**Background**

A distribution network operator runs its own bucket trucks and repairs them in its own depots. Its crews strip covered conductors and connect jumpers on live 10 kV overhead lines, with their hands close to the voltage. The operator wants a live-line robot: an arm with tools on a twin-bucket platform at the tip of an insulated boom. A lineman rides in one bucket and works alongside it.

**Goals**

- Strip covered conductors of 50 to 240 mm², up to 26 mm across, fit a line clamp and hold the jumper. Change between these jobs without a hand near the line.
- Reach the line 1.8 m from the arm's base. Carry 10 kg beyond the wrist, everything included, and bear 40 N at the point of work.
- Work for 3 hours without a supply from the truck.
- Let a crew lift the robot off the platform in one piece and exchange an arm or a tool in the depot.

**Constraints**

- About 100 units a year.
- At least 1 m of insulation between platform and truck steel, and a second barrier of at least 300 mm between tool and arm.
- Robot with its power supply and tools: at most 125 kg.
- Fixed parts of the platform: at most 2.55 m across the row of buckets.
- The lineman's bucket floor and outside foothold each bear 1,600 N.
- The platform stays level with the boom from 25° below level to 80° above.
- A stop by the lineman or the ground crew ends all motion of arm, tools and platform swing.
- Outdoor use, with rain and road dirt.
- Interfaces: boom section 300 × 200 mm; lift cylinder with a 40 mm pin; truck oil at 210 bar; tool flange to ISO 9409-1-50-4-M6.

---

**What the line asks of the arm**

1. **Load cases.** I allow 6 kg for insulator and tool, which leaves 4 kg at the work. With the arm stretched level, the work point lies 2.04 m from the shoulder.
   - Shoulder: 6 kg at 1.93 m gives 113 Nm, 4 kg at 2.04 m gives 80 Nm, and the arm itself adds about 130 Nm. That makes about 325 Nm.
   - Elbow, by the same sum: about 175 Nm.
   - First wrist axis: 6 kg at 0.74 m and 4 kg at 0.86 m give 77 Nm, and the wrist's sideways offset of 143 mm raises that to about 80 Nm in the worst pose.

   The masses are estimates until the first arm is weighed.

**One arm, beside a lineman**

2. **One arm or two.** Two arms could work without the lineman. A second arm adds about 29 kg to a robot of about 114 kg and breaks the 125 kg limit. The lineman is aboard anyway, so one arm with three tools does the work.

3. **The robot sits on a bucket.** A special robot platform would need its own support. Instead, a 15 mm aluminium deck lies on the second bucket's rim, held by four hooks with star knobs and kept in place by eight pegs. It has four eyes for lifting it off whole. Pockets 10 mm deep lighten the deck from below, where rain can't stand in them. Battery and controls hang under it, inside the bucket.

4. **Width.** The tray for clamps and waste hangs on the outer side only. From tray to foothold the platform measures 2,277 mm. A second tray on the lineman's side would make it 2,750 mm.

**Keeping 10 kV away from the truck**

5. **No wire in the boom.** A supply cable would bridge the insulation. A 48 V, 40 Ah battery holds 1.92 kWh, which is 3.8 h at a mean of 500 W, and 3.1 h at four fifths of its capacity; 35 Ah would fall under 3 h after losing an eighth. At about 250 Wh a litre its cells take 7.7 of the case's 14.4 litres. Commands go by radio, and only non-conductive oil hoses pass through the boom. Its laminate is bare of steel for 1,458 mm. Two bonded bulkheads and a coat inside and out keep damp away. Water would enter phenolic laminate at any scratch, so boom and bulkheads are glass-epoxy (FR4). About 5 kN and 3.7 kN m at the tip pin, 1.73 m from the steel socket, bend the boom by about 7 mm at a modulus of 15 GPa and a second moment of 133 million mm⁴, and load it with 14 MPa.

6. **Second barrier.** A glass-epoxy rod 38 mm across leaves 428 mm between its fittings. At its root it bears about 68 Nm; with a section modulus of 3,560 mm³ that is 19 MPa. Its bore is foamed round the air hose. Each tool has its own battery and radio, so no conductor runs along the rod.

7. **Covered joints.** Nylon covers lap by 32 mm where one turns in the next. Their screws sit in lugs outside the wall, so no hole leads to metal. What voltage the laps hold in rain is to be tested.

**Joints that share their parts**

8. **Gears.** Strain-wave gears of 100:1 leave a hollow centre for cable and air hose.

| Joint | Needed, Nm | Gear: mean / peak, Nm |
|---|---|---|
| Shoulder, and the base alike | 325 at the shoulder | size 32: 281 / 433 |
| Elbow | 175 | size 25: 140 / 204 |
| Three wrists | up to 80 | size 20: 64 / 107 |

   One size smaller fails at shoulder and elbow even at its peak. One size larger throughout adds mass at the end of the arm. Loads between mean and peak are for short times only, so the controller limits the time at full stretch. With about 30 % lost in the gears, the motors need 4.6, 2.5 and 1.1 Nm there, above their ratings of 4.5, 2.1 and 1.0 Nm. How long that may last, by the gears' mean load and the motors' heat, must be worked out before release.

9. **Brakes.** A pin drops into a star wheel on the rotor. The star slips at 4.9, 2.5 and 1.3 Nm, or about 490, 250 and 130 Nm at the joint. That holds every load above while the linings' friction, reckoned at 0.35, stays over 0.25, which is to be tested on worn and damp ones. It lies 13 to 23 % above the gears' repeated peak, so their maker must confirm that they bear the rare catch at speed; if not, the clutch needs weaker springs.

10. **Links.** The upper arm is a 110 mm aluminium tube with a 2.5 mm wall. At its bored end 325 Nm gives 18 MPa.

**Cutting and connecting**

11. **Stripper.** A slotted worm wheel turns a blade round the conductor, and a hinged gate closes the slot's teeth. A cut of 1,400 N at about 11 mm needs 15 Nm. The 0.7 Nm motor gives about 19 Nm through 50:1 at an assumed efficiency of 0.55. A sprung jaw presses the conductor onto its saddle. A hexagon on the worm frees a dead tool by hot stick.

12. **Tool change.** A spring-locked changer holds the tool without air. A nut runner for clamps and a gripper wait in a rack on the deck.

**Keeping the buckets level**

13. **Levelling.** With one lineman aboard and the arm stretched out ahead, the platform loads the tip pin with about 3.7 kN m. A 63/32 cylinder pulls 48 kN on a shortest lever of 87 mm, or 4.2 kN m. Its 150 mm stroke covers boom slopes from 0° to 60°. The full 105° on the same pins would need a cylinder 193 mm long shut and 444 mm open. Its stroke would be longer than its shut length, which no single-stage cylinder gives. A rotary actuator at the tip pin must replace the cylinder, on a new bracket, because in this one the hose drum stands in its way and the boom's hose outlet would strike the rotator before 25° below level. Torque, mass and room are still to be worked out. Until then the truck must stop the boom at 0° and 60°, or the buckets tilt with the lineman.

14. **Buckets.** They are rotation-moulded polyethylene, with rim and mounting ribs in one piece. The 10 mm wall scatters by about 1 mm, so the sleeve round each bolt is 8.8 mm long: the joint clamps any thicker wall, which is to be gauged at each bolt hole, and a conical washer follows it as it settles.

**Stopping everything**

15. A two-channel relay drops the contactors, the brakes and the gate drivers. It also ends the radio beacon that the tools and the swing's shut-off valve need in order to run. Reset is possible only from a stop sender. The lineman wears his, since on the beam it would stand within the arm's reach. He stands within reach too, so the safety controller trips the relay when arm or tool crosses a boundary round his bucket. With a tool in the rack the elbow stands only about 0.2 m from his rim, at head height, so tools are changed at a safely limited speed of at most 250 mm/s; that the arm stops short of him, then and at working speed, is to be tested.

**Making, at 100 a year**

- Joint housings and elbow: sand-cast A356, then bored. Six housings in three sizes don't repay die-casting tools.
- Shafts, flanges, fittings: turned from bar or tube.
- Covers and lids: sintered PA12, so undercut lugs and cones need no tool.
- Platform support, bracket and boom socket: laser-cut, folded and sawn S355, welded and painted. The bracket's bush seats are bored after welding, because the seams lie over them.
- Shells and tray: vacuum-formed ASA with 5° draft.
- Worm wheel and gate: hobbed phosphor bronze.
- Bought: gears, motors, bearings, rotator, cylinders, valves, battery, controls, sensors, changer, gripper.

**Assembly and service**

1. Build each motor and gear as a cartridge, screw it into its housing, then add brake, encoders and board.
2. Build and cover forearm and wrists on the bench.
3. Fit out the deck: equipment frame, pedestal, shells, rack, sensors.
4. Pin the bracket to the boom, then fit rotator, beam, buckets and liners.
5. Lower the deck onto its bucket and close the hooks.
6. Screw the arm's foot to the pedestal and mate the modules from there outward. The trunk cable is plugged from board to board and one air hose led through the hollow shafts on the way; then the lids and covers are closed.
7. Bolt on the rod and the changer, and load the tools.

The arm comes off by four M8 screws, once the shoulder cover, which laps the base cover, and then the base cover are opened, because the base cover's skirt stands over them, and cable and hose are unplugged. One of its pin holes is a slot, so any arm fits any pedestal. The rod comes off by four M6 screws.

**Check against the brief**

| Target | Verdict |
|---|---|
| Conductors of 50 to 240 mm² | Fits 240 mm², 26 mm across, with the cut to be tested; **missed** for thinner ones until they have their own saddle and blade holder, whose sizes are still to be worked out, as is how the jaw reaches them: its face stops 12 mm from the axis |
| Clamp, jumper, tool change | To be tested |
| Reach 1.8 m | Met, 2.04 m |
| 10 kg, with 40 N at the work | Within peak torque when still, with 29 Nm left at the elbow; above the mean at full stretch, so holding time and permitted acceleration are to be worked out, then tested |
| 3 h | To be tested: the arm runs 3.8 h by calculation, and 3.1 h at four fifths of its battery's capacity, with the mean of 500 W still to be checked; a powered tool's 22 Wh last 11 minutes at its motor's full 120 W, so the cuts and clamps of 3 h have yet to be added up against them |
| Robot lifts off, arm and tools exchange | **Missed** for the lift: the arm stands high above the eyes, so a rigid frame must bring the hook above the centre of mass; its height, its way past the arm and the arm's pose in it are still to be worked out, and the lift is to be tested. The exchange is provided for |
| Insulation 1 m and 300 mm | 1,458 mm along the boom and 428 mm along the rod; stops end the swing 65° to each side, where the air gap from the beam's end to the truck's steel is about 1.35 m with the boom level and 1.1 m at 25° below; at 90° the tray's bars would come within about 1.0 m and 0.7 m of it. Arm and tool can reach that steel, so the controller keeps them 1 m from all the room that it can take between the stops of swing and boom; this limit is to be tested, and the voltage test to be done |
| Robot 125 kg | About 114 kg estimated; to be weighed |
| Width 2.55 m | Met, 2,277 mm |
| 1,600 N on floor and foothold | To be tested |
| Level from -25° to 80° | **Missed**: 0° to 60° |
| Stop ends all motion | Provided for; to be tested |
| Rain and dirt | To be tested |
| ISO tool flange, boom section, lift pin, 210 bar oil | Met: four M6 on a 50 mm circle, 300 × 200 mm, 40 mm, and rotator, cylinder and valves rated for 210 bar |

The model below still lacks the rotary actuator for levelling, the lifting frame, and the saddles and blade holders for thinner conductors. They hold up its release, and so do the permitted time at full stretch, which is still to be worked out, and the tests that the arm stops short of the lineman and of the truck's steel.

design.py (build123d, millimetres) builds the pieces and their assembly, and ends with product, the parts list, where each made piece names the folder of its shop programs. Its other words: bodies: what moves as one, the first standing still; joins: how the copies of a body hold; joints: a tree, each at 0 in the pose drawn; stops: copies that meet at the end of a range; loops: pins that close a linkage; couples: gears, screws, belts and cables; followers: pushed along until they touch; springs: their two ends; cables: drawn only; order: each copy with the way it comes from, and how far; show: about six seconds of the product at work; stands: false if it is held, hung or bolted down; mounted: what a wall, door or bench holds; carries: the load of its use; yearly: how many are made in a year; spec: the ratings, loads, sizes and flows of such a product; drives: what moves each axis; tools: tool points with their payload. Part 1 of 6:

FILE: design.py
"""Live-line robot for 10 kV overhead lines: a six-axis arm with an insulating rod and tools, on a twin-bucket boom tip."""

import functools
import math
from dataclasses import dataclass

from build123d import *


FLOOR_Z, BUCKET_Y = 1500, 500  # underside of the buckets; their centres stand at +-BUCKET_Y
BUCKET_H, BUCKET_TOP, BUCKET_FOOT, BUCKET_WALL = 1070, 610, 578, 10
BUCKET_CORNER, BUCKET_EDGE, BUCKET_ROOT = 45, 22, 10
RIM_W, RIM_H, RIM_ROLL, RIM_CORNER = 680, 45, 16, 65
RIB_Y, RIB_W, RIB_X, RIB_Z = 190, 90, 375, (540, 985)  # two mounting ribs on the boom side
BOLT_Z = (690, 885)
LINER_WALL, LINER_GAP = 5, 4
STEP_Z, STEP_OUT, STEP_WALL, STEP_EDGE = 522, 105, 9, 10
STEP_FLANGE = [(-225, 35), (225, 35), (225, -25), (50, -215), (-50, -215), (-225, -25)]
STEP_ROOT = [(-180, 10), (180, 10), (180, -27), (47, -161), (-47, -161), (-180, -27)]
STEP_NOSE = [(-149, 1), (149, 1), (149, -28), (127, -50), (-127, -50), (-149, -28)]
STRIP = (36, 280, 12)  # tapped strip inside a rib
BOLT_SLEEVE, WALL_SCATTER = (18, 2.5), 1.2  # the tube round each bolt in a bucket's wall; by how much a moulded wall may fall short there

# ---- Platform support
SWING_X, SWING_Z, SWING_LIMIT = 880, 2445, 65  # the rotator's axis, the top of its flange, and its swing to each side, which keeps the platform over 1 m from the truck's steel
BEAM_L, BEAM_H, BEAM_W, BEAM_T, BEAM_BEND = 1500, 315, 95, 5, 8
PLATE_T, GUSSET_T = 12, 8
ARM_PLATE_R, ARM_PLATE_W, ROTATOR_PCR, ROTATOR_BOLTS = 118, 260, 95, 6
POST_D, POST_WALL, POST_H = 114.3, 4, 345
LEG_W, LEG_WALL, LEG_H, LEG_Y, LEG_X = 80, 3, 820, 330, 428
ROTATOR_R, ROTATOR_Z, ROTATOR_FOOT_X, ROTATOR_HOLES = 82, (1960, 2420), -105, (2010, 2120, 2230)
ROTATOR_EAR, ROTATOR_EAR_R = (55, 2360), 18  # its upper bolt
VALVE, VALVE_Z, VALVE_HOLES = (110, 200, 140), 2290, 70  # the lineman's control valve
SHUT_OFF, SHUT_OFF_COIL, VALVE_DRIVER, SHUT_OFF_Y, SHUT_OFF_Z, VALVE_DRIVER_Z = (60, 60, 70), (18, 50), (60, 80, 110), -150, 2185, 2365  # beside it
WEB_HOLES, SENSOR_LEAD_Z = 40, 2410  # their screws' spacing; where the lead of the rotator's angle sensor passes the beam
ANCHOR, ANCHOR_Y = (60, 56, 26), -300  # the eye for his harness, on the beam

# ---- Boom tip. Sizes in the boom's plane: along and across the boom, or level and upright from the rotator's axis
BOOM_AZIMUTH, BOOM_SLOPE, BOOM_Z = 60, 29, 1743
BOOM_W, BOOM_H, BOOM_WALL, BOOM_CORNER, BOOM_SPAN = 200, 300, 12, 25, (135, 2400)
STEEL_SPAN, STEEL_T, STEEL_BOND, STEEL_BOLTS = (1750, 2570), 5, 0.5, (150, 45)  # the steel socket that the laminate is bonded into
BULKHEADS, BULKHEAD_BOND, DRAIN_D, DRAIN_Z = (480, 1728), 0.1, 12, 60  # they shut the insulating length of the bore; the drains lie above the first
CHEEK_T, CHEEK_BOLTS, CHEEK_PAD = 10, [(170, -5), (170, -95), (258, -95), (250, 69)], (48, 6)  # the pad lies under the first two bolts
CHEEK = [(-105, 132, 20), (292, 132, 10), (292, -150, 10), (20, -172, 70), (-62, -90, 40), (-50, 20, 40)]
TIP_PIN, TIP_PIN_D, RAM_PIN_D, LIFT_PIN_D, PIN_PLAY = (20, -84), 40, 25, 40, 0.4
EYE_PLAY, SHIM_T = 1, 1  # a cylinder's eye in its fork; each side of the rotator's foot
RAM_EYE, RAM_ANCHOR, BOOM_RANGE = (-187, 38), (170, 69), (0, 60)
RAM_BORE, RAM_ROD, RAM_D, RAM_SHUT, RAM_STROKE, RAM_CAP, RAM_PISTON = 63, 32, 74, 275, 150, 35, 25
PIVOT_TUBE, BUSH, BUSH_FLANGE, BUSH_PLAY, EYE_BOSS = (70, 46), (50, 40), (58, 5), 0.5, (45, 20)  # outside and the stock's bore; outside and length; across and thick
AXLE_HOLDER, AXLE_HOLES, AXLE_BITE, PIN_END = (80, 25, 6), 50, 6, 8  # DIN 15058; how deep it lies in the tip pin, and the pin's end beyond it
BRACKET_GAP, DRUM_AT, DRUM_D, DRUM_WALL = 174, (-175, 1690), 220, 4
BRACKET = [(-305, 1565, 120), (50, 1580, 70), (45, 1730, 40), (-58, 1850, 60), (-55, 2130, 200), (-10, 2285, 120), (120, 2365, 15), (95, 2410, 15), (-75, 2410, 70),
           (-150, 2250, 200), (-152, 2000, 200), (-190, 1828, 30), (-305, 1790, 90)]
HOSE_PORT, HOSE_PORT_D, HOSE_D, PLATFORM_HOSE_D, HOSE_TIE_D = 240, 84, 70, 56, 8
RAIL_D, RAIL_BEND, RAIL_OUT = 20, 40, 140  # the hose rail's free leg passes outside the cheek, its bolts and the anchor pin
RAIL = [(-110, 2160), (-45, 2110), (148, 1956), (132, 1820)]
LUG, LUG_PIN = [(1955, -95, 10), (2335, -95, 10), (2360, -400, 42), (2245, -385, 42), (1955, -165, 10)], (2300, -340)

# ---- Arm: six axes with an offset wrist
BASE_X, BASE_HEIGHT, UPPER_ARM, FOREARM, ELBOW_OFFSET, WRIST_TO_FLANGE = 100, 137, 612, 572, 152, 92
ARM_AZIMUTH, SHOULDER_ANGLE, ELBOW_ANGLE = -52, 21, -134
ELBOW_LIMIT = 160
FOOT_D, FOOT_T, FOOT_PCR = 190, 12, 85  # four M8 on a 170 circle and two 8 mm pins
FOOT_PIN_D, FOOT_PIN_ANGLES = 8.02, (90, 270)  # the first pin has a hole, the second a slot
ISO_PCR, ISO_RECESS, ISO_FACE = 25, 31.5, 63  # ISO 9409-1-50-4-M6
UPPER_TUBE_D, FORE_TUBE_D, TUBE_WALL, TUBE_LAP = 110, 85, 2.5, 35
TUBE_STOCK, TUBE_BOND, TUBE_SLOT = 0.5, 0.1, (3.1, 8)  # a tube's ends: what is bored out, the glue line, the slot for the clocking pin
SLEEVE_WALL, SLEEVE_PLAY, SLEEVE_LAP = 3, 0.25, 32
COVER_WALL, STUB_GAP, COVER_PLAY = 2.4, 2.2, 1.5  # a cover's wall, its gap round a side port, and the gap between two covers that turn in each other
STUB_LAP, SKIRT_LAP = 6, 26  # how far the inner and the outer cover run past a joint's face: together the creepage from outside to metal
SKIRT_GAP = STUB_GAP + COVER_WALL + COVER_PLAY
NECK = SKIRT_GAP + COVER_WALL + COVER_PLAY + SKIRT_LAP  # of a side port that carries the next joint, beyond its own radius
SEAM_LAP, SEAM_BED, SHROUD_L = 8, 0.3, 48  # the halves' lap and its bed of silicone; the flange cover beyond the flange
COVER_SEAT, COVER_SEAT_HOLE = 9, 3  # the countersinks in a casting that locate its cover
LUG_R, LUG_OUT, LUG_T, LUG_NUT = 4.5, 4.2, (3, 10), (5.8, 4.5)  # the lugs outside a cover's wall: left and right thickness, the nut's pocket
CAST_WALL, JOINT_GAP, BAND = 5, 2, (-1, 7.5, 1)  # BAND: the flat ring's ends and thickness
GRIP_FLATS, GRIP_WIDTH = 20, 149.8  # length and width of the flats by which the largest housing is held
SHAFT_BORE, JOURNAL, BEARING_D, BEARING_W, BEARING_LIP, SHAFT_FLAT = 18, 25, 37, 7, 1.5, 11.5  # bearings 6805
BORE_CLIP, SHAFT_CLIP = (39, 1.6), (23.9, 1.3)  # diameter and width of the grooves for circlips DIN 472 37 x 1.5 and DIN 471 25 x 1.2
BEARING_SEAT, FLOATING_SEAT = BEARING_D / 2 - 0.01, BEARING_D / 2 + 0.005  # N7 at the rear, H7 at the front
WAVE_H, SHAFT_SEAL = 1.5, (30, 40, 4)  # the front bearing's spring as fitted; the seal between gear and motor
CAM_SEAT, CAM_PRESS, WIRE_TUBE_D, WIRE_TUBE_WALL = 27, 0.012, 16, 1.5
TAIL_BEARING = (15, 21, 4)  # 6702: it carries the output shaft in the rotor shaft's end
END_WALL, SPACER_R, SPACER_H, BOARD_GAP, BOARD_R, BOARD_T, BOARD_HOLE, PLUG_H = 12.5, 29, 20, 25, 38, 1.6, 14, 17.5
SPACER_ANGLES, BRAKE_ANGLE, READER_ANGLE, LEAD_ANGLE = (60, 180, 300), 120, 240, 15
DRIVER_SOCKETS = {"shaft": (-26, -15), "port": (13.5, -13.5), "motor": (-0.5, 18.5), "brake": (-27, 15), "encoder": (-1, -29)}
NOTCH_R, NOTCHES, LEAD_R = 28, {0: 22, BRAKE_ANGLE: 7, READER_ANGLE: 7}, 31  # angle and width of the notches by which leads pass the board
EAR = (27, 10.5)  # screw holes of brake solenoid and read head
STAR_R, STAR_ROOT, STAR_T, STAR_POINTS, BRAKE_PIN_D = 22, 17, 2, 6, 4
COLLAR_T, CLUTCH_R, CLUTCH_T, LINING_T, CLUTCH_SPRING_H = 1, 16, 1.5, 1, 2  # the brake's slip clutch
RING_R, MOTOR_RING_H, OUTPUT_RING_H = 18, 5, 4
STAR_Z = COLLAR_T - BEARING_LIP + CLUTCH_T + LINING_T  # this and the next three from the motor's back
MOTOR_RING_Z = STAR_Z + STAR_T + LINING_T + CLUTCH_T + CLUTCH_SPRING_H
TAIL_Z = MOTOR_RING_Z + MOTOR_RING_H + 3
OUTPUT_RING_Z = TAIL_Z + 0.5
RATIO = 100
GEAR_SCREWS, OUTPUT_SCREWS, RADIAL_SCREWS = 12, 16, 8
FIT, SPIGOT_FIT, PRESS, BOND = 0.02, 0.06, 0.03, 0.04  # on the radius: a pilot's play, a spigot's in a milled bore, a press fit, a glue line


@dataclass(frozen=True)
class Size:
    """One size of joint module. z runs from the face that mates with its output toward the lid, x toward the side port."""

    name: str
    r: float  # of the side port and the seal
    port_z: float
    port_x: float
    spigot_r: float
    spigot_h: float
    shoulder: float
    recess: float
    screw: int
    lengths: tuple  # of the gear, output and radial screws
    gear: int  # catalogue size of the strain-wave gear
    gear_r: float
    gear_h: float
    gear_pcr: float
    ring_r: float
    ring_out: float
    ring_pcr: float
    flex_r: float
    cam_h: float
    disc: float
    flange: float
    web: float
    stator_r: float
    stator_h: float
    rotor_r: float
    rotor_bore: float
    seal: float  # bore of the O-ring
    lid_h: float
    motor: tuple  # N m, rated and peak
    torque: tuple  # N m at the joint: the gear's highest average and its repeated peak
    clutch: float  # N of the clutch's spring; the star slips at 1 N m for each 100 N
    speed: float
    lead: float  # across the motor's three wires
    grams: tuple  # flexspline with bearing ring, rigid ring, wave generator, stator, rotor

    barrel_r = property(lambda s: s.r + 2)
    bore_r = property(lambda s: s.gear_r + 0.5)
    room_r = property(lambda s: min(s.barrel_r - CAST_WALL, GRIP_WIDTH / 2 - 3.4))
    gear_z = property(lambda s: s.shoulder + s.gear_h)
    can_z = property(lambda s: s.gear_z + s.disc)
    can_r = property(lambda s: s.stator_r + 3)
    web_z = property(lambda s: s.can_z + s.flange)
    stator_z = property(lambda s: s.can_z + 3)
    wall_z = property(lambda s: s.stator_z + s.stator_h + 2)
    back_z = property(lambda s: s.wall_z + END_WALL)
    board_z = property(lambda s: s.back_z + BOARD_GAP)
    winding_r = property(lambda s: (s.rotor_r + s.stator_r) / 2)
    end_z = property(lambda s: s.port_z + s.r + 4)
    top_z = property(lambda s: s.end_z + s.lid_h)


LARGE = Size("Large", r=75, port_z=84, port_x=75 + NECK, spigot_r=67, spigot_h=14, shoulder=6, recess=5, screw=5, lengths=(50, 25, 16),
             gear=32, gear_r=71, gear_h=42, gear_pcr=66, ring_r=55, ring_out=14, ring_pcr=50, flex_r=40, cam_h=14, disc=5, flange=6, web=10,
             stator_r=52, stator_h=46, rotor_r=31, rotor_bore=40, seal=116, lid_h=20, motor=(4.5, 9), torque=(281, 433), clutch=490, speed=120, lead=4.5, grams=(1500, 1150, 450, 1150, 350))
MEDIUM = Size("Medium", r=59, port_z=70, port_x=74, spigot_r=52, spigot_h=12, shoulder=5, recess=3, screw=4, lengths=(40, 20, 12),
              gear=25, gear_r=55, gear_h=34, gear_pcr=51, ring_r=42.5, ring_out=10, ring_pcr=38.5, flex_r=30.5, cam_h=11, disc=4, flange=5, web=8,
              stator_r=42.5, stator_h=36, rotor_r=25, rotor_bore=34, seal=88, lid_h=28, motor=(2.1, 4.5), torque=(140, 204), clutch=250, speed=180, lead=4, grams=(720, 520, 200, 540, 160))
SMALL = Size("Small", r=49, port_z=58, port_x=49 + NECK, spigot_r=43, spigot_h=10, shoulder=4, recess=0, screw=3, lengths=(35, 16, 10),
             gear=20, gear_r=45, gear_h=28, gear_pcr=42, ring_r=35, ring_out=8, ring_pcr=31, flex_r=24.6, cam_h=9, disc=4, flange=4, web=8,
             stator_r=35, stator_h=22, rotor_r=21, rotor_bore=30, seal=70, lid_h=26, motor=(1, 2), torque=(64, 107), clutch=130, speed=180, lead=3, grams=(420, 290, 100, 230, 55))
ELBOW_Z, ELBOW_TOP = ELBOW_OFFSET - MEDIUM.port_z, 141  # the passive elbow: its side port and its crown, from J3's output
CONE, COLLAR = 30, 6  # what a tube fitting shows between port and tube: at the shoulder, elsewhere

# ---- Deck and what stands on it, from the middle of the far bucket, mostly
DECK_W, DECK_T, DECK_CORNER, POCKET_DEPTH, POCKET_R = 700, 15, 50, 10, 11
DECK_Z = FLOOR_Z + BUCKET_H + LINER_WALL + DECK_T
POCKET_X = [(-148, -2), (22, 178), (202, 325)]  # none under the tool rack
POCKET_Y = [(-325, -236), (-192, -102), (-78, 78), (102, 192), (236, 325)]
SOLID_CELLS = [(0, 0), (1, 2)]  # under mast and pedestal
CLAMPS, CLAMP_X, CLAMP_W, CLAMP_TOE, DECK_EAR = [(-1, -180), (-1, 180), (1, -120), (1, 120)], 360, 40, 14, 382
PEG_OUT, PEG_D, PEG_H, HOOK_PLAY = 274, 22, 35, 1.5
PEGS = [at for side in (-1, 1) for at in ((-160, side * PEG_OUT), (190, side * PEG_OUT), (side * PEG_OUT, -90), (side * PEG_OUT, 90))]
LIFTING_EYES = [(x, y) for x in (-170, 190) for y in (-305, 305)]
HATCH, HATCH_AT, CABLE_HOLE_D, CABLE_HOLES = (100, 56), (-75, 147), 18, [*((x, y) for x in (-110, -75, -40) for y in (-125, -163)), (240, 150)]
PEDESTAL_H, PEDESTAL_W, PEDESTAL_T, PEDESTAL_BOLT, COLUMN_D, COLUMN_WALL, SPIGOT_D = 275, 220, 15, 90, 150, 5, 60
SHELL_X, SHELL_W, SHELL_H, SHELL_FLANGE, SHELL_WALL, SHELL_CORNER, SHELL_DRAFT = (-180, 335), 464, 105, 24, 3, 45, 5
SHELL_HOLE, SHELL_SEAM, SHELL_SCREWS, SHELL_LAP, COLUMN_SEAL_R = COLUMN_D + 8, 1, (-100, 80, 120, 260), (40, 94), 85
STOP_AT, KEY_AT, CHARGE_AT = (-80, -40), (205, 150), (265, 150)
ANTENNAS, GNSS_AT, CHARGE_SOCKET = [(190, 80), (190, -80)], (235, -138), (16, 18)
VENTS_AT, VENT_SLOTS = [(250, 0), (-85, 108)], (5, 12, 6, 110)  # count, pitch, width, length
HOOD_WELL, HOOD_H, HOOD_T, HOOD_UPSTAND, HOOD_SKIRT, HOOD_EAVES = (58, 114), 26, 2, 16, 8, 10
FRAME_X, FRAME_L, FRAME_W, FRAME_H, FRAME_T, FRAME_FLANGE, FRAME_SCREWS = 15, 420, 376, 320, 3, 36, (-160, 10, 190)
RUBBER_FOOT, RUBBER_FEET = (20, 8), (190, 160)
BATTERY, CONTROLLER, COMPUTER, CONVERTER, PUMP = (300, 240, 200), (300, 200, 55), (200, 170, 55), (130, 90, 40), (90, 130, 55)
CHOPPER, DRYER, SAFETY_RELAY, STOP_RADIO, STOP_RADIO_AT = (50, 120, 60), (50, 110, 70), (45, 99, 114), (70, 36, 30), (-80, 90)
POWER_BOARD, POWER_BOARD_AT, POWER_BOARD_HOLES = (100, 130), (-80, 0), (45, 60)
POWER_SOCKETS = {"battery": (-26, 50), "feed": (0, 50), "switched": (26, 50), "arm": (40, 26), "coil 1": (42, 6), "coil 2": (42, -8), "cooler": (42, -22), "radio": (42, -36),
                 "computer": (26, -56), "24 V": (0, -56), "converter": (-26, -56), "safety relay": (4, -12), "stop": (-42, -20), "pump": (-42, -3), "controller": (-42, 22),
                 "chopper": (29, 16), "stop radio": (26, -4)}
CONTACTOR, CONTACTORS, RADIO, RADIO_AT, COOLER, COOLER_AT = (40, 40, 58), [(58, 150), (142, 150)], (104, 70, 35), (100, -152), (70, 160, 80), (258, 0)
RACK_X, RACK_SPAN, RACK_W, RACK_T, RACK_FOOT, RACK_AXIS, RACK_SCREW = -267, 92, 120, 4, 42, 170, (26, 45)
REST_L, REST_W, REST_SCREW, REST_Z = 100, 92, (86, 36), 106  # the rest under a powered tool's head
PLUNGER, PLUNGER_GAP, DIMPLE_D = (6, 14, 3.5, 1), 0.5, 2.5  # the clamp nest's ball plungers: thread, length, ball and stroke
DETENT, DETENT_D, DETENT_Y = (8, 16, 5, 1.5), 3.5, 52  # the rack's, the dimple that each stands in, and its place beside a racked tool's axis
RACK_PLAY, RACK_SLIDE, CATCH_T, CATCH_WALL, CATCH_BASE, CATCH_LIP = 0.3, 12, 15, 5, 20, 8  # a tool is lowered into its forks and drawn back under two catches
BERTHS = {"stripper": (-164, 0), "connecting tool": (10, 20), "gripper": (164, 0)}  # across the deck, and turned so that the rod passes the pedestal
SCANNERS, SCANNER_PCR, GLANDS, GLAND_THREAD = [(-300, -300), (-300, 300)], 43, [(-213, -262), (-213, 262)], 10
SCANNER_H, DOME_R, DOME_Z = 48, 36, 56  # a scanner's base, and the radius and centre of its dome
MAST_AT, MAST_H, PAN_Z, TILT_Z = (-72, -275), 480, 40, 108
TRAY, TRAY_AT, TRAY_FLANGE, TRAY_WALL = (400, 530, 145), (-110, 610), 30, 3.1
BEARER, BEARER_HOLES = (20, 16), (25, 70, 500)

# ---- Rod and tools
ROD_D, ROD_WALL, ROD_L, FITTING_T, FITTING_LAP, FITTING_BORE = 38, 5, 500, 8, 36, 20
AIR_D, ROD_SEAL_L, ROD_SEAL_RIB = 4, 12, 1.2
AIR_PORT, AIR_RING, PUSH_IN, PLUG_SPAN = (8, 8), (5.5, 1.5), (8, 16, 4), (-13, 7)  # an air plug's port and O-ring; a push-in fitting's size and thread; the plug from its fitting's face
CHANGER_D, MASTER_H, TOOL_HALF_H, COUPLER = 70, 35, 20, (32, 14)
CHANGER_PIN, TOOL_DOWELS, DOWEL_LAP = (6, 8, 26), (30, -30), 6  # a locating pin's diameter, length and radius; the dowels through a tool's plates
PLATE_DOWEL_D, COVER_DOWEL_D, DOWEL_SLOT = 4.02, 4.2, 1  # in adapter and cover the first dowel has a hole, the second a slot that is so much longer than wide
BOX_W, BOX_L, BOX_WALL, BOX_PLATE, TIE = 84, 114, 3, 8, 35  # motor cover between two plates, tie screws at +-TIE
HEAD_Z = TOOL_HALF_H + BOX_L + 2 * BOX_PLATE
MOTOR_D, MOTOR_L, MOTOR_FLANGE, MOTOR_HOLES, MOTOR_PILOT = 42, 96, 48, 19, 22
WORM_SHAFT, SOCKET_SHAFT = (8, 2, 5, 12), (10, 3, 6.4, 20)  # a gear motor's shaft: diameter, width and reach of its DIN 6885 keyway, length in the hub
TOOL_BATTERY, TOOL_DRIVER, ISOLATOR_Z, CHARGE_Z, GLAND_Z = (12, 54, 94), (12, 52, 80), 35, 57, 80
BAND_Z, BAND_OUT, TOOL_EAR = 105, 3, (58, -31, -13)  # the band and the ears by which the rack holds a tool: their reach, underside and top
MODULE, WHEEL_TEETH, WORM_D, BACKLASH = 2, 50, 20, 0.3
LEAD_ANGLE_WORM = math.degrees(math.asin(MODULE / WORM_D))
WORM_LEAD = math.pi * MODULE / math.cos(math.radians(LEAD_ANGLE_WORM))
WHEEL_R = WORM_LEAD * WHEEL_TEETH / (2 * math.pi)
WHEEL_AT = (66, WHEEL_R + WORM_D / 2)
WHEEL_W, HUB_R, HUB_STEP, HUB_OUT, SLOT_W = 20, 34, 38, 24, 30
WHEEL_HOLLOW = (30, 10)  # radius and floor of the recess that lightens the wheel
THROAT, GATE_Z = 3.5, 4  # half the width over which the wheel's teeth wrap the worm; the gate parts from the wheel above it
GATE_PIN, GATE_PIN_D, GATE_END, GATE_HEEL, GATE_OPEN = (-27, 32.5), 6, 51, 152, 90  # its pin, the angles of its free end and of the room behind it, how far it swings
GATE_PLAY, BRIDGE_Z, BRIDGE_CLEAR = 0.1, -5, 19.2  # the gate's bridge in the slot: its underside, and its distance from the pin, by which it swings past the wheel's last tooth
GATE_BORE_R = HUB_R + 0.02  # the shut gate lies on the wheel's hub
SHOE_R, SHOE_T, SHOE_EDGE, SHOE_SCREWS = 52.8, 3, 38.3, [(-5, 43.3), (10, 43.3)]
SPRING_WIRE, SPRING_R, SPRING_PITCH, SPRING_TURNS, SPRING_LEG = 1, 5.5, 1.1, 5.25, 18
HEAD_W, HEAD_R, HEAD_BORE, HEAD_FOOT, HEAD_L, HEAD_MOUTH, GUARD_T = 36, 66, 53, 37, 118, (-44.4, 37), 5
HEAD_MOUNT, CAP_HOLES, GUARD_ANGLES = (30, 9), (12.5, 13), (160, 185, 5, 33)
WORM_SPAN, WORM_BEARINGS, WORM_TAIL, SLEEVE_PIN = (44, 88), (28, 110), 14, 20
WORM_CHAMFER = 5  # each end of the thread is chamfered to below its root, so that it runs out blunt
WORM_KEY, GUARD_PINS, INDEX_AT, INDEX_GAP = (8, 12), [(22, 20), (110, 20)], (43.5, 215), 1  # the worm's hexagon; the index sensor's radius and angle
SEAT_R = 26 / 2 - 0.01  # of the bearings 6000 and 6803, N7
FORK_T = 8
FORK = [(0, 48, 3), (14, 48, 3), (18, 88), (8, 122), (-8, 160), (2, 205, 3), (-10, 207, 3), (-25, 172, 4), (-86, 196, 3), (-90, 185, 3), (-24, 148), (-4, 112), (1, 85)]
CONDUCTOR_D, CORE_D = 26, 18.4  # 240 mm2; a thinner conductor takes its own saddle and blade holder
SADDLE_T, HOLDER_T, BLADE, BLADE_HOLES, BLADE_ANGLE, BLADE_RELIEF = 10, 24, (34, 14, 2), (18, 28), 25, 20
HOLDER_SCREW = 6  # two clamp each holder to the wheel against the cut
JAW_PIN, JAW_PIN_D, JAW_OPEN, JAW_PAD = (26, 2), 8, 40, (12, 62)  # the clamping jaw: its pin, its swing, radius and angle of its face when shut and empty
JAW_WIRE, JAW_COIL_R, JAW_PITCH, JAW_TURNS, JAW_LEG, JAW_LEG_ANGLE = 3.2, 10, 3.3, 7, 16, 66
TRIP_D, TRIP_TIP, TRIP_STROKE, TRIP_BODY, TRIP_BACK = 5, 53.5, 10, (56, 88), 22  # its trip pin, from the wheel's axis: drawn back, it clears the tail of the wide-open jaw; how far the wheel backs to let the jaw shut
NEST_L, NEST_V, NEST_W, NEST_JAW, NEST_FLOOR = 145, (-HEAD_FOOT, 60), 48.5, (48, 129), -28
CLAMP_L, CLAMP_AT, CLAMP_DIMPLE, NEST_CHEEK_T, NEST_SCREWS = 48, 86, (66, 0), 5, [(30, -22), (30, 22)]
GRIPPER_L, GRIPPER_STROKE, FINGER_L, FINGER_W = 135, 30, 62, 20


# ==== Features

LOW = (Align.CENTER, Align.CENTER, Align.MIN)
UP, DOWN = (0, 0, 1), (0, 0, -1)
PITCH = {2.5: 0.45, 3: 0.5, 4: 0.7, 5: 0.8, 6: 1, 8: 1.25, 10: 1.5, 12: 1.75, 16: 2}
CORE = {2.5: 2.05, 3: 2.5, 4: 3.3, 5: 4.2, 6: 5, 8: 6.8, 10: 8.5, 12: 10.2, 16: 14}
CLEAR = {2.5: 2.9, 3: 3.4, 4: 4.5, 5: 5.5, 6: 6.6, 8: 9, 10: 11, 12: 13.5, 16: 17.5}
SCREW_HEAD = {2.5: 4.5, 3: 5.5, 4: 7, 5: 8.5, 6: 10, 8: 13, 10: 16, 12: 18, 16: 24}


@dataclass(frozen=True)
class Bore:
    """A drilled hole from a point along a way. tap: its thread, for the length `thread`; sink: a countersink's diameter; seat: a counterbore's diameter and depth."""

    at: tuple
    along: tuple
    d: float
    depth: float
    through: bool = True
    tap: float = 0
    thread: float = 0
    pitch: float = 0
    sink: float = 0
    seat: tuple = ()
    reamed: bool = False


def clear(m, at, along, depth, **more):
    return Bore(at, along, CLEAR[m], depth, **more)


def tapped(m, at, along, depth, through=False):
    drilled = depth if through else depth + math.ceil(3 * PITCH[m])
    return Bore(at, along, CORE[m], drilled, through, m, depth, PITCH[m])


def polar(r, angle, *rest):
    return (r * math.cos(math.radians(angle)), r * math.sin(math.radians(angle)), *rest)


def angles(count, first=0):
    return [first + k * 360 / count for k in range(count)]


def corners(x, y):
    return [(x, y), (-x, y), (-x, -y), (x, -y)]


def broken(profile):
    """The profile with each corner (r, z, c) chamfered by c."""
    points = []
    for k, corner in enumerate(profile):
        here = Vector(*corner[:2])
        ends = [profile[k - 1], profile[(k + 1) % len(profile)]] if len(corner) > 2 else []
        points += [tuple(here + (Vector(*end[:2]) - here).normalized() * corner[2])[:2] for end in ends] or [corner]
    return points


def shape(points, plane=Plane.XY):
    """A sketch through points; a corner (x, y, r) is rounded."""
    with BuildSketch(plane) as outline:
        flat = [p[:2] for p in points]
        turn = sum(a[0] * b[1] - a[1] * b[0] for a, b in zip(flat, flat[1:] + flat[:1]))
        Polygon(*(flat if turn > 0 else flat[::-1]), align=None)
        for x, y, radius in (p for p in points if len(p) > 2):
            fillet(outline.vertices().sort_by_distance((x, y, 0))[0], radius)
    return outline.sketch


def rounded(width, height, radius, plane=Plane.XY, at=(0, 0)):
    with BuildSketch(plane) as outline, Locations(at):
        RectangleRounded(width, height, radius)
    return outline.sketch


def turn(profile, mode=Mode.ADD, at=Location()):
    """Revolves a chamfered (r, z) profile about the z axis of `at`."""
    revolve(shape(broken(profile), Plane(at * Plane.XZ.location)), Axis.Z.located(at), mode=mode)


def sweep_round(profile, mode=Mode.ADD, at=Location()):
    """Revolves an (r, z) profile with rounded corners."""
    revolve(shape(profile, Plane(at * Plane.XZ.location)), Axis.Z.located(at), mode=mode)


def block(x, y, z, mode=Mode.ADD):
    with Locations((x[0], y[0], z[0])):
        Box(x[1] - x[0], y[1] - y[0], z[1] - z[0], align=Align.MIN, mode=mode)


def peg(r, start, along, length, mode=Mode.ADD):
    with Locations(Plane(start, z_dir=along)):
        Cylinder(r, length, align=LOW, mode=mode)


def drill(bores):
    """Cuts the holes; threads stand at their major diameter."""
    tools = []
    for b in bores:
        r, mouth = b.d / 2, (b.tap or b.d) / 2
        if b.sink:
            entry = [(b.sink / 2, -0.5), (b.sink / 2, 0), (mouth, b.sink / 2 - mouth)]
        elif b.seat:
            entry = [(b.seat[0] / 2, -0.5), (b.seat[0] / 2, b.seat[1]), (mouth, b.seat[1])]
        else:
            entry = [(mouth, -0.5)]
        if b.through:
            end = [(mouth, b.depth + 0.5), (0, b.depth + 0.5)]
        else:
            end = [(mouth, b.thread), (r, b.thread)] * bool(b.tap) + [(r, b.depth), (0, b.depth + 0.6 * r)]
        section = Face(Wire.make_polygon([(x, 0, z) for x, z in [(0, -0.5), *entry, *end]]))
        tools.append(Plane(b.at, z_dir=b.along).location * Solid.revolve(section, 360, Axis.Z))
    add(tools, mode=Mode.SUBTRACT)


def lathe_piece(profile, bores=()):
    with BuildPart() as piece:
        turn(profile)
        if bores:
            drill(bores)
    return piece.part


def plate(points, thickness, bores=()):
    with BuildPart() as piece:
        extrude(shape(points), thickness)
        if bores:
            drill(bores)
    return piece.part


def ring(inner_r, outer_r, start, end):
    return lathe_piece([(inner_r, start), (outer_r, start), (outer_r, end), (inner_r, end)])


def disc(r, thickness, bores=()):
    return lathe_piece([(0, 0), (r, 0), (r, thickness), (0, thickness)], bores)


def folded(line, thickness, radius):
    """The section of a bent sheet: its middle line, with bends of this inside radius."""
    with BuildSketch() as section:
        with BuildLine() as middle:
            FilletPolyline(*line, radius=radius + thickness / 2)
        trace(middle.line, thickness)
    return section.sketch.clean()


def threads(bores):
    """The tapped holes of a bought unit, for the product's list."""
    return [{"male": False, "d": b.tap, "pitch": b.pitch, "from": list(b.at), "to": list(Vector(b.at) + Vector(b.along) * b.thread)} for b in bores if b.tap]


# ==== Buckets

def bucket_width(z):
    return BUCKET_FOOT + (BUCKET_TOP - BUCKET_FOOT) * z / BUCKET_H


def tub(inset, top, edge):
    """The tapered body of a bucket, `inset` inside its outer skin, up to the height `top`."""
    with BuildPart() as body:
        loft([rounded(bucket_width(z) - 2 * inset, bucket_width(z) - 2 * inset, BUCKET_CORNER - inset, Plane.XY.offset(z)) for z in (inset, top)])
        fillet(body.edges().group_by(Axis.Z)[0], edge)
    return body.part


def round_root(body, z, width, radius):
    """Rounds the corner where a flange at height z leaves the wall."""
    fillet(body.edges().filter_by_position(Axis.Z, z - 0.01, z + 0.01).filter_by(lambda e: max(abs(e.center().X), abs(e.center().Y)) < width / 2 + 1), radius)


def bucket_body(inset, top):
    """Body, rolled rim and mounting ribs as one solid."""
    under = BUCKET_H - RIM_H + inset
    with BuildPart() as rim:
        extrude(rounded(RIM_W - 2 * inset, RIM_W - 2 * inset, RIM_CORNER - inset, Plane.XY.offset(under)), top - under)
        fillet(rim.edges().group_by(Axis.Z)[0], RIM_ROLL - inset)
    with BuildPart() as rib:
        side = [(250, RIB_Z[0] - 120 + 1.4 * inset), (RIB_X - inset, RIB_Z[0] + 0.4 * inset), (RIB_X - inset, RIB_Z[1] - inset), (250, RIB_Z[1] - inset)]
        extrude(shape(side, Plane.XZ), RIB_W / 2 - inset, both=True)
        fillet(rib.edges().filter_by(lambda e: e.center().X > 260), 26 - inset)
    with BuildPart() as body:
        add([tub(inset, top - 1, BUCKET_EDGE - inset), rim.part])
        round_root(body, under, BUCKET_TOP - 2 * inset, BUCKET_ROOT + inset)
        with Locations((0, RIB_Y), (0, -RIB_Y)):
            add(rib.part)
        fillet([e for e in body.edges() if abs(e.center().X - bucket_width(e.center().Z) / 2 + inset) < 0.1 and 400 < e.center().Z < 1000 and abs(e.center().Y) < RIB_Y + RIB_W / 2 + 1], BUCKET_ROOT + inset)
    return body.part


BUCKET_HOLES = [Bore((RIB_X, y, z), (-1, 0, 0), BOLT_SLEEVE[0] + 0.5, BUCKET_WALL) for y in (-RIB_Y, RIB_Y) for z in BOLT_Z]


def make_bucket():
    with BuildPart() as bucket:
        add(bucket_body(0, BUCKET_H))
        add(bucket_body(BUCKET_WALL, BUCKET_H + 5), mode=Mode.SUBTRACT)
        drill(BUCKET_HOLES)
    return bucket.part


def liner_body(inset, top):
    with BuildPart() as body:
        add(tub(BUCKET_WALL + LINER_GAP + inset, top - 1, BUCKET_EDGE - inset))
        extrude(rounded(RIM_W + 30 * bool(inset), RIM_W + 30 * bool(inset), RIM_CORNER, Plane.XY.offset(BUCKET_H + inset)), top - BUCKET_H - inset)
        round_root(body, BUCKET_H + inset, BUCKET_TOP, BUCKET_ROOT + inset)
    return body.part


def make_liner():
    """Hangs in the bucket by its flange."""
    with BuildPart() as liner:
        add(liner_body(0, BUCKET_H + 20))
        add(liner_body(LINER_WALL, BUCKET_H + 25), mode=Mode.SUBTRACT)
    return liner.part


def formed(form, wall, outline, bores=()):
    """A sheet drawn over `form`, which grows by the wall, with a flange trimmed to `outline`."""
    with BuildPart() as skin:
        add(form(wall))
        split(bisect_by=Plane.XY)
        extrude(outline, wall)
        add(form(0), mode=Mode.SUBTRACT)
        if bores:
            drill(bores)
    return skin.part


def step_form(grow):
    """The inside of the step: x across, y up the bucket's wall, z out of it."""
    height = STEP_OUT - STEP_WALL
    with BuildPart() as form:
        block((-250, 250), (-250, 50), (0, height + grow))
        for start, end, nose in zip(STEP_ROOT, STEP_ROOT[1:] + STEP_ROOT[:1], STEP_NOSE):
            outward = (Vector(*nose, STEP_OUT) - Vector(start)).cross(Vector(end) - Vector(start))
            split(bisect_by=Plane(Vector(start), z_dir=outward).offset(grow - STEP_WALL), keep=Keep.BOTTOM)
        fillet(form.edges().filter_by(lambda e: e.center().Z > 1), STEP_EDGE + grow)
    return form.part


def make_step():
    return formed(step_form, STEP_WALL, shape([(x, y, 25) for x, y in STEP_FLANGE]))


STRIP_HOLES = [tapped(12, (0, side * (BOLT_Z[1] - BOLT_Z[0]) / 2, STRIP[2]), DOWN, STRIP[2], True) for side in (-1, 1)]


def make_rib_strip():
    return plate([(x, y, 8) for x, y in corners(STRIP[0] / 2, STRIP[1] / 2)], STRIP[2], STRIP_HOLES)


def make_bolt_sleeve():
    """Keeps a bolt from crushing the bucket's wall. It is shorter than the thinnest wall, so the strip always clamps; the bolt takes 35 Nm, and its conical washer follows the wall as it settles."""
    return ring(BOLT_SLEEVE[0] / 2 - BOLT_SLEEVE[1], BOLT_SLEEVE[0] / 2, 0, BUCKET_WALL - WALL_SCATTER)


# ==== Platform support, a steel weldment

BEAM_Z = SWING_Z - BEAM_H
BEAM_LINE = [(BEAM_W, BEAM_T / 2), (BEAM_T / 2, BEAM_T / 2), (BEAM_T / 2, BEAM_H - BEAM_T / 2), (BEAM_W, BEAM_H - BEAM_T / 2)]
BEAM_BOLTS = [clear(12, (BEAM_T, FLOOR_Z + z - BEAM_Z, side * BUCKET_Y + y), (-1, 0, 0), BEAM_T) for side in (-1, 1) for y in (-RIB_Y, RIB_Y) for z in BOLT_Z]
VALVE_BOLTS = [clear(10, (BEAM_T, VALVE_Z - BEAM_Z + side * VALVE_HOLES / 2, 0), (-1, 0, 0), BEAM_T) for side in (-1, 1)]
WEB_SCREWS = [clear(6, (BEAM_T, z - BEAM_Z + side * WEB_HOLES / 2, -SHUT_OFF_Y), (-1, 0, 0), BEAM_T) for z in (SHUT_OFF_Z, VALVE_DRIVER_Z) for side in (-1, 1)]
LEAD_HOLE = Bore((BEAM_T, SENSOR_LEAD_Z - BEAM_Z, 0), (-1, 0, 0), CABLE_HOLE_D, BEAM_T)


def make_cross_beam():
    """A channel: x toward the boom, y up, z along it."""
    with BuildPart() as beam:
        extrude(folded(BEAM_LINE, BEAM_T, BEAM_BEND), BEAM_L / 2, both=True)
        drill([*BEAM_BOLTS, *VALVE_BOLTS, *WEB_SCREWS, LEAD_HOLE])
    return beam.part


def make_beam_end():
    return plate([(0, 0, BEAM_T + BEAM_BEND), (BEAM_W, 0, 3), (BEAM_W, BEAM_H, 3), (0, BEAM_H, BEAM_T + BEAM_BEND)], 3)


ARM_BOLTS = [clear(12, polar(ROTATOR_PCR, a, PLATE_T), DOWN, PLATE_T) for a in angles(ROTATOR_BOLTS)]


def make_swing_plate():
    reach = RIB_X + 2 * BEAM_T - SWING_X
    with BuildPart() as arm:
        with BuildSketch():
            Circle(ARM_PLATE_R)
            add(shape([(0, ARM_PLATE_R), (reach, ARM_PLATE_W / 2, 12), (reach, -ARM_PLATE_W / 2, 12), (0, -ARM_PLATE_R)]))
            Circle(20, mode=Mode.SUBTRACT)  # vents and drains the post
        extrude(amount=PLATE_T)
        drill(ARM_BOLTS)
    return arm.part


def make_swing_rib():
    reach = RIB_X + 20 - SWING_X
    return plate([(reach, 0), (12, 0), (12, 100, 8), (-90, 100, 60), (reach, 22, 8)], GUSSET_T)


def make_beam_gusset():
    """Fills the channel and runs on under the swing plate."""
    low, high = BEAM_T, BEAM_H - BEAM_T
    return plate([(BEAM_T + 10, low), (BEAM_W, low), (BEAM_W + 170, BEAM_H - 20), (BEAM_W + 170, BEAM_H), (BEAM_W + 1, BEAM_H), (BEAM_W + 1, high), (BEAM_T + 10, high),
                  (BEAM_T, high - 10), (BEAM_T, low + 10)], GUSSET_T)


def make_beam_stiffener():
    """Two of these take the stowing leg's load into the channel."""
    low, high = BEAM_T, BEAM_H - BEAM_T
    return plate([(BEAM_T + 10, low), (BEAM_W, low), (BEAM_W, high), (BEAM_T + 10, high), (BEAM_T, high - 10), (BEAM_T, low + 10)], GUSSET_T)


def make_post():
    return ring(POST_D / 2 - POST_WALL, POST_D / 2, 0, POST_H)


def make_post_cap():
    return disc(POST_D / 2 - 1, 3)


def box_tube(width, height, wall, corner, length):
    with BuildPart() as tube:
        with BuildSketch():
            RectangleRounded(width, height, corner)
            RectangleRounded(width - 2 * wall, height - 2 * wall, corner - wall, mode=Mode.SUBTRACT)
        extrude(amount=length)
    return tube.part


def make_stowing_leg():
    """Carries the platform when the boom lies on the truck."""
    return box_tube(LEG_W, LEG_W, LEG_WALL, 2 * LEG_WALL, LEG_H)


def make_leg_foot():
    return plate([(x, y, 8) for x, y in corners(LEG_W / 2 + 4, LEG_W / 2 + 4)], GUSSET_T, [Bore((0, 0, GUSSET_T), DOWN, 10, GUSSET_T)])


VALVE_THREADS = [tapped(10, (0, 0, side * VALVE_HOLES / 2), (-1, 0, 0), 20) for side in (-1, 1)]


def make_control_valve():
    with BuildPart() as valve:
        block((-VALVE[0], 0), (-VALVE[1] / 2, VALVE[1] / 2), (-VALVE[2] / 2, VALVE[2] / 2))
        fillet(valve.edges().filter_by(Axis.X), 10)
        for y in (-60, 0, 60):
            peg(14, (-VALVE[0] / 2, y, VALVE[2] / 2), UP, 35)
        drill(VALVE_THREADS)
    return valve.part


WEB_THREADS = [tapped(6, (0, 0, side * WEB_HOLES / 2), (-1, 0, 0), 12) for side in (-1, 1)]


def web_unit(size):
    """A bought case that is screwed to the beam's web."""
    with BuildPart() as unit:
        extrude(rounded(*size[1:], 5, Plane.YZ), -size[0])
        drill(WEB_THREADS)
    return unit.part


def make_shut_off_valve():
    """Lies in the pressure hose ahead of the control valve; its spring shuts it when its coil is dead"""
    with BuildPart() as valve:
        add(web_unit(SHUT_OFF))
        peg(SHUT_OFF_COIL[0], (-SHUT_OFF[0], 0, 0), (-1, 0, 0), SHUT_OFF_COIL[1])
    return valve.part


def make_harness_eye():
    width, height, bore = ANCHOR
    return plate([(-width / 2, 0), (width / 2, 0), (width / 2, height, 28), (-width / 2, height, 28)], GUSSET_T, [Bore((0, height / 2, GUSSET_T), DOWN, bore, GUSSET_T)])


# ==== Boom tip. The truck's levelling circuit turns the bracket about the tip pin as the boom rises; the lift cylinder's head is drawn as one piece

def from_boom(along, across):
    """A point of the boom's side as distance from the rotator's axis and height."""
    slope = math.radians(BOOM_SLOPE)
    return (along * math.cos(slope) + across * math.sin(slope), BOOM_Z - along * math.sin(slope) + across * math.cos(slope))


FOOT_HALF = BRACKET_GAP / 2 - SHIM_T
ROTATOR_POINTS = [*((ROTATOR_FOOT_X, z) for z in ROTATOR_HOLES), ROTATOR_EAR]
FOOT_THREADS = [tapped(16, (x, side * FOOT_HALF, z), (0, -side, 0), 28) for side in (-1, 1) for x, z in ROTATOR_POINTS]
ROTATOR_THREADS = [tapped(12, polar(ROTATOR_PCR, a, SWING_Z), DOWN, SWING_Z - ROTATOR_Z[1] - 2, True) for a in angles(ROTATOR_BOLTS)]


def make_rotator_housing():
    low, high = ROTATOR_Z
    with BuildPart() as rotator:
        turn([(0, low), (ROTATOR_R, low, 8), (ROTATOR_R, low + 50), (ROTATOR_R - 6, low + 56), (ROTATOR_R - 6, high - 56), (ROTATOR_R, high - 50), (ROTATOR_R, high, 3),
              (50.1, high), (50.1, high - 60), (0, high - 60)])
        block((ROTATOR_FOOT_X - 35, -55), (-FOOT_HALF, FOOT_HALF), (ROTATOR_HOLES[0] - 30, ROTATOR_HOLES[-1] + 30))
        for side in (-1, 1):
            peg(ROTATOR_EAR_R, (ROTATOR_EAR[0], side * FOOT_HALF, ROTATOR_EAR[1]), (0, -side, 0), FOOT_HALF / 2)
        drill(FOOT_THREADS)
    return rotator.part


def make_rotator_shim():
    """Chosen from a set to fill the welded bracket."""
    low, high = ROTATOR_HOLES[0] - 25, ROTATOR_HOLES[-1] + 25
    return plate([(-25, low, 4), (25, low, 4), (25, high, 4), (-25, high, 4)], SHIM_T, [clear(16, (0, z, SHIM_T), DOWN, SHIM_T) for z in ROTATOR_HOLES])


def make_rotator_flange():
    high = ROTATOR_Z[1]
    return lathe_piece([(0, high - 59.9), (50, high - 59.9), (50, high + 2), (112, high + 2, 1), (112, SWING_Z, 1), (0, SWING_Z)], ROTATOR_THREADS)


BRACKET_HOLES = [*(clear(16, (*at, PLATE_T), DOWN, PLATE_T) for at in ROTATOR_POINTS),
                 Bore((*from_boom(*TIP_PIN), PLATE_T), DOWN, PIVOT_TUBE[0] + PIN_PLAY, PLATE_T), Bore((*from_boom(*RAM_EYE), PLATE_T), DOWN, RAM_PIN_D + PIN_PLAY, PLATE_T),
                 Bore((*DRUM_AT, PLATE_T), DOWN, 16, PLATE_T)]


def make_bracket_side():
    return plate(BRACKET, PLATE_T, BRACKET_HOLES)


def make_hose_drum():
    return ring(DRUM_D / 2 - DRUM_WALL, DRUM_D / 2, 0, BRACKET_GAP)


RAIL_PATH = [(*at, z) for at, z in zip(RAIL, [BRACKET_GAP / 2 + PLATE_T + RAIL_D / 2] * 2 + [RAIL_OUT] * 2)]


def make_hose_rail():
    with BuildPart() as rail:
        with BuildLine() as path:
            FilletPolyline(*RAIL_PATH, radius=RAIL_BEND)
        with BuildSketch(Plane(path.line @ 0, z_dir=path.line % 0)):
            Circle(RAIL_D / 2)
        sweep()
    return rail.part


TUBE_HALF = BOOM_W / 2 - BUSH_PLAY - BUSH_FLANGE[1]
PIVOT_TUBE_PROFILE = [(d / 2, side * TUBE_HALF, 1) for side in (-1, 1) for d in (BUSH[0], PIVOT_TUBE[0])[::-side]]
NIPPLE_THREAD = Bore((0, -PIVOT_TUBE[0] / 2, 0), (0, 1, 0), 7, (PIVOT_TUBE[0] - PIVOT_TUBE[1]) / 2 + 1, True, 8, (PIVOT_TUBE[0] - PIVOT_TUBE[1]) / 2 + 1, 1)


def make_pivot_tube():
    """Welded through both bracket sides, then bored in one pass; the room between its two bushes holds the grease"""
    return lathe_piece(PIVOT_TUBE_PROFILE, [NIPPLE_THREAD])


def make_pivot_bush():
    """Its flange takes the bracket's side thrust against a cheek"""
    bore, outside, (flange, thick) = TIP_PIN_D / 2, BUSH[0] / 2 + PRESS, BUSH_FLANGE
    return lathe_piece([(bore, thick - BUSH[1], 0.5), (outside, thick - BUSH[1], 1), (outside, 0), (flange / 2, 0), (flange / 2, thick, 0.5), (bore, thick, 1)])


def make_grease_nipple():
    with BuildPart() as nipple:
        turn([(0, -5.5), (4, -5.5, 0.5), (4, 0), (2.5, 0), (2.5, 6), (3.25, 7), (3.25, 9.5, 1.2), (0, 9.5)])
        hexagon(9, 0, 3)
    return nipple.part


EYE_BOSS_HOLES = [Bore((0, 0, EYE_BOSS[1]), DOWN, RAM_PIN_D + 0.5, EYE_BOSS[1]), clear(8, (0, EYE_BOSS[0] / 2, EYE_BOSS[1] / 2), (0, -1, 0), EYE_BOSS[0])]


def make_eye_boss():
    """Inside each bracket side; its cross bolt holds the eye pin, which ends flush and so passes between the cheeks"""
    return plate(corners(EYE_BOSS[0] / 2, EYE_BOSS[0] / 2), EYE_BOSS[1], EYE_BOSS_HOLES)


AXLE_Y = TIP_PIN_D / 2 - AXLE_BITE + 0.2 + AXLE_HOLDER[1] / 2

AXLE_POINTS = [(side * AXLE_HOLES / 2, 0) for side in (-1, 1)]
AXLE_THREADS = [tapped(10, (TIP_PIN[0] + x, TIP_PIN[1] + AXLE_Y, CHEEK_T), DOWN, CHEEK_T, True) for x, _ in AXLE_POINTS]
CHEEK_DRILLED = [Bore((*TIP_PIN, CHEEK_T), DOWN, TIP_PIN_D, CHEEK_T), *AXLE_THREADS]
CHEEK_HOLES = [*(clear(12, (*at, CHEEK_T), DOWN, CHEEK_T) for at in CHEEK_BOLTS), *CHEEK_DRILLED, Bore((*RAM_ANCHOR, CHEEK_T), DOWN, RAM_PIN_D + PIN_PLAY, CHEEK_T)]


def make_boom_cheek():
    return plate(CHEEK, CHEEK_T, CHEEK_HOLES)


def make_cheek_pad():
    width, thickness = CHEEK_PAD
    with BuildPart() as pad:
        with BuildSketch():
            SlotArc(Edge.make_line(*CHEEK_BOLTS[:2]), width)
        extrude(amount=thickness)
        drill([clear(12, (*at, thickness), DOWN, thickness) for at in CHEEK_BOLTS[:2]])
    return pad.part


def make_axle_holder():
    length, width, thickness = AXLE_HOLDER
    return plate(corners(length / 2, width / 2), thickness, [clear(10, (*at, thickness), DOWN, thickness) for at in AXLE_POINTS])


LIFT_PIN_HOLES = [Bore((*LUG_PIN, PLATE_T), DOWN, LIFT_PIN_D + PIN_PLAY, PLATE_T)]


def make_boom_lug():
    return plate(LUG, PLATE_T, LIFT_PIN_HOLES)


STEEL_L, STEEL_MIDDLE, STEEL_SIDE = STEEL_SPAN[1] - STEEL_SPAN[0], sum(STEEL_SPAN) / 2, BOOM_W / 2 + STEEL_BOND + STEEL_T
STEEL_TOP, STEEL_BEND = (BOOM_H + STEEL_T) / 2, BOOM_CORNER - 1
STEEL_LINE = [(STEEL_TOP, 0), (STEEL_TOP, STEEL_SIDE - STEEL_T / 2), (-STEEL_TOP - 2 * STEEL_BOND, STEEL_SIDE - STEEL_T / 2), (-STEEL_TOP - 2 * STEEL_BOND, 0)]
STEEL_POINTS = [(STEEL_MIDDLE + x, z) for x, z in corners(*STEEL_BOLTS)]


def make_boom_socket_half():
    """Two of these, welded together, begin the boom's steel part and carry the lift cylinder's lugs."""
    with BuildPart() as half:
        extrude(Plane.YZ * folded(STEEL_LINE, STEEL_T, STEEL_BEND), STEEL_L / 2, both=True)
        drill([clear(12, (side * STEEL_BOLTS[0], BOOM_H / 2, STEEL_BOLTS[1]), (0, 1, 0), STEEL_T) for side in (-1, 1)])
    return half.part


BOOM_HOLES = [*(Bore((along, across, side * BOOM_W / 2), (0, 0, -side), d, BOOM_WALL) for side in (-1, 1)
                for (along, across), d in [*((at, CLEAR[12]) for at in CHEEK_BOLTS), (RAM_ANCHOR, RAM_PIN_D + PIN_PLAY)]),
              *(clear(12, (x, BOOM_H / 2, z), (0, -1, 0), BOOM_WALL) for x, z in STEEL_POINTS),
              *(Bore((BULKHEADS[0] - DRAIN_D / 2 - 1, -BOOM_H / 2, side * DRAIN_Z), (0, 1, 0), DRAIN_D, BOOM_WALL) for side in (-1, 1)),
              Bore((HOSE_PORT, BOOM_H / 2, 0), (0, -1, 0), HOSE_PORT_D, BOOM_WALL)]


def make_boom():
    """The insulating end of the truck's boom."""
    with BuildPart() as boom:
        with Locations(Plane((BOOM_SPAN[0], 0, 0), x_dir=(0, 1, 0), z_dir=(1, 0, 0))):
            add(box_tube(BOOM_H, BOOM_W, BOOM_WALL, BOOM_CORNER, BOOM_SPAN[1] - BOOM_SPAN[0]))
        drill(BOOM_HOLES)
    return boom.part


HOSE_LANE = BOOM_H / 2 - 3 * HOSE_D  # of the hoses in the boom, which bend up to the port
BULKHEAD_HOLE = Bore((HOSE_LANE, 0, BOOM_WALL), DOWN, HOSE_PORT_D, BOOM_WALL)


def make_boom_bulkhead():
    """Two of these, bonded in, keep rain and dirt out of the bore between the steel parts"""
    inset = BOOM_WALL + BULKHEAD_BOND
    return plate([(x, y, BOOM_CORNER - inset) for x, y in corners(BOOM_H / 2 - inset, BOOM_W / 2 - inset)], BOOM_WALL, [BULKHEAD_HOLE])


def make_hose_grommet():
    """Seals on the hoses' smooth sleeve, which slides in it as the platform levels."""
    r = HOSE_PORT_D / 2
    return lathe_piece([(HOSE_D / 2, -BOOM_WALL), (r, -BOOM_WALL, 1), (r, 0), (r + 30, 0), (r + 30, 10), (r + 8, 32), (HOSE_D / 2, 32, 2)])


PIVOTS = {"Lift pin": (LIFT_PIN_D, 2 * (STEEL_SIDE + PLATE_T)), "Anchor pin": (RAM_PIN_D, BOOM_W + 2 * CHEEK_T)}  # diameter, and the width of the fork
PIVOT_HOLES, PIVOT_HEAD = [tapped(12, (0, 0, 0), UP, 26)], 0.8  # the keeper's thread; the radius of head and keeper, in diameters


def pivot_profile(name):
    d, length = PIVOTS[name]
    return [(0, 0), (d / 2, 0, 1.5), (d / 2, length), (PIVOT_HEAD * d, length), (PIVOT_HEAD * d, length + 12, 2), (0, length + 12)]


def plain_pin_profile(r, length):
    return [(0, 0), (r, 0, 1.5), (r, length, 1.5), (0, length)]


TIP_PIN_L, EYE_PIN_L = BOOM_W + 2 * (CHEEK_T + AXLE_HOLDER[2] + PIN_END), BRACKET_GAP + 2 * PLATE_T
TIP_PIN_PROFILE, EYE_PIN_PROFILE = plain_pin_profile(TIP_PIN_D / 2 - 2 * FIT, TIP_PIN_L), plain_pin_profile(RAM_PIN_D / 2, EYE_PIN_L)
AXLE_SLOTS, AXLE_SLOT_W = [PIN_END + AXLE_HOLDER[2] / 2, TIP_PIN_L - PIN_END - AXLE_HOLDER[2] / 2], AXLE_HOLDER[2] + 1
EYE_BOLT_Z = [side * (BRACKET_GAP - EYE_BOSS[1]) / 2 for side in (-1, 1)]
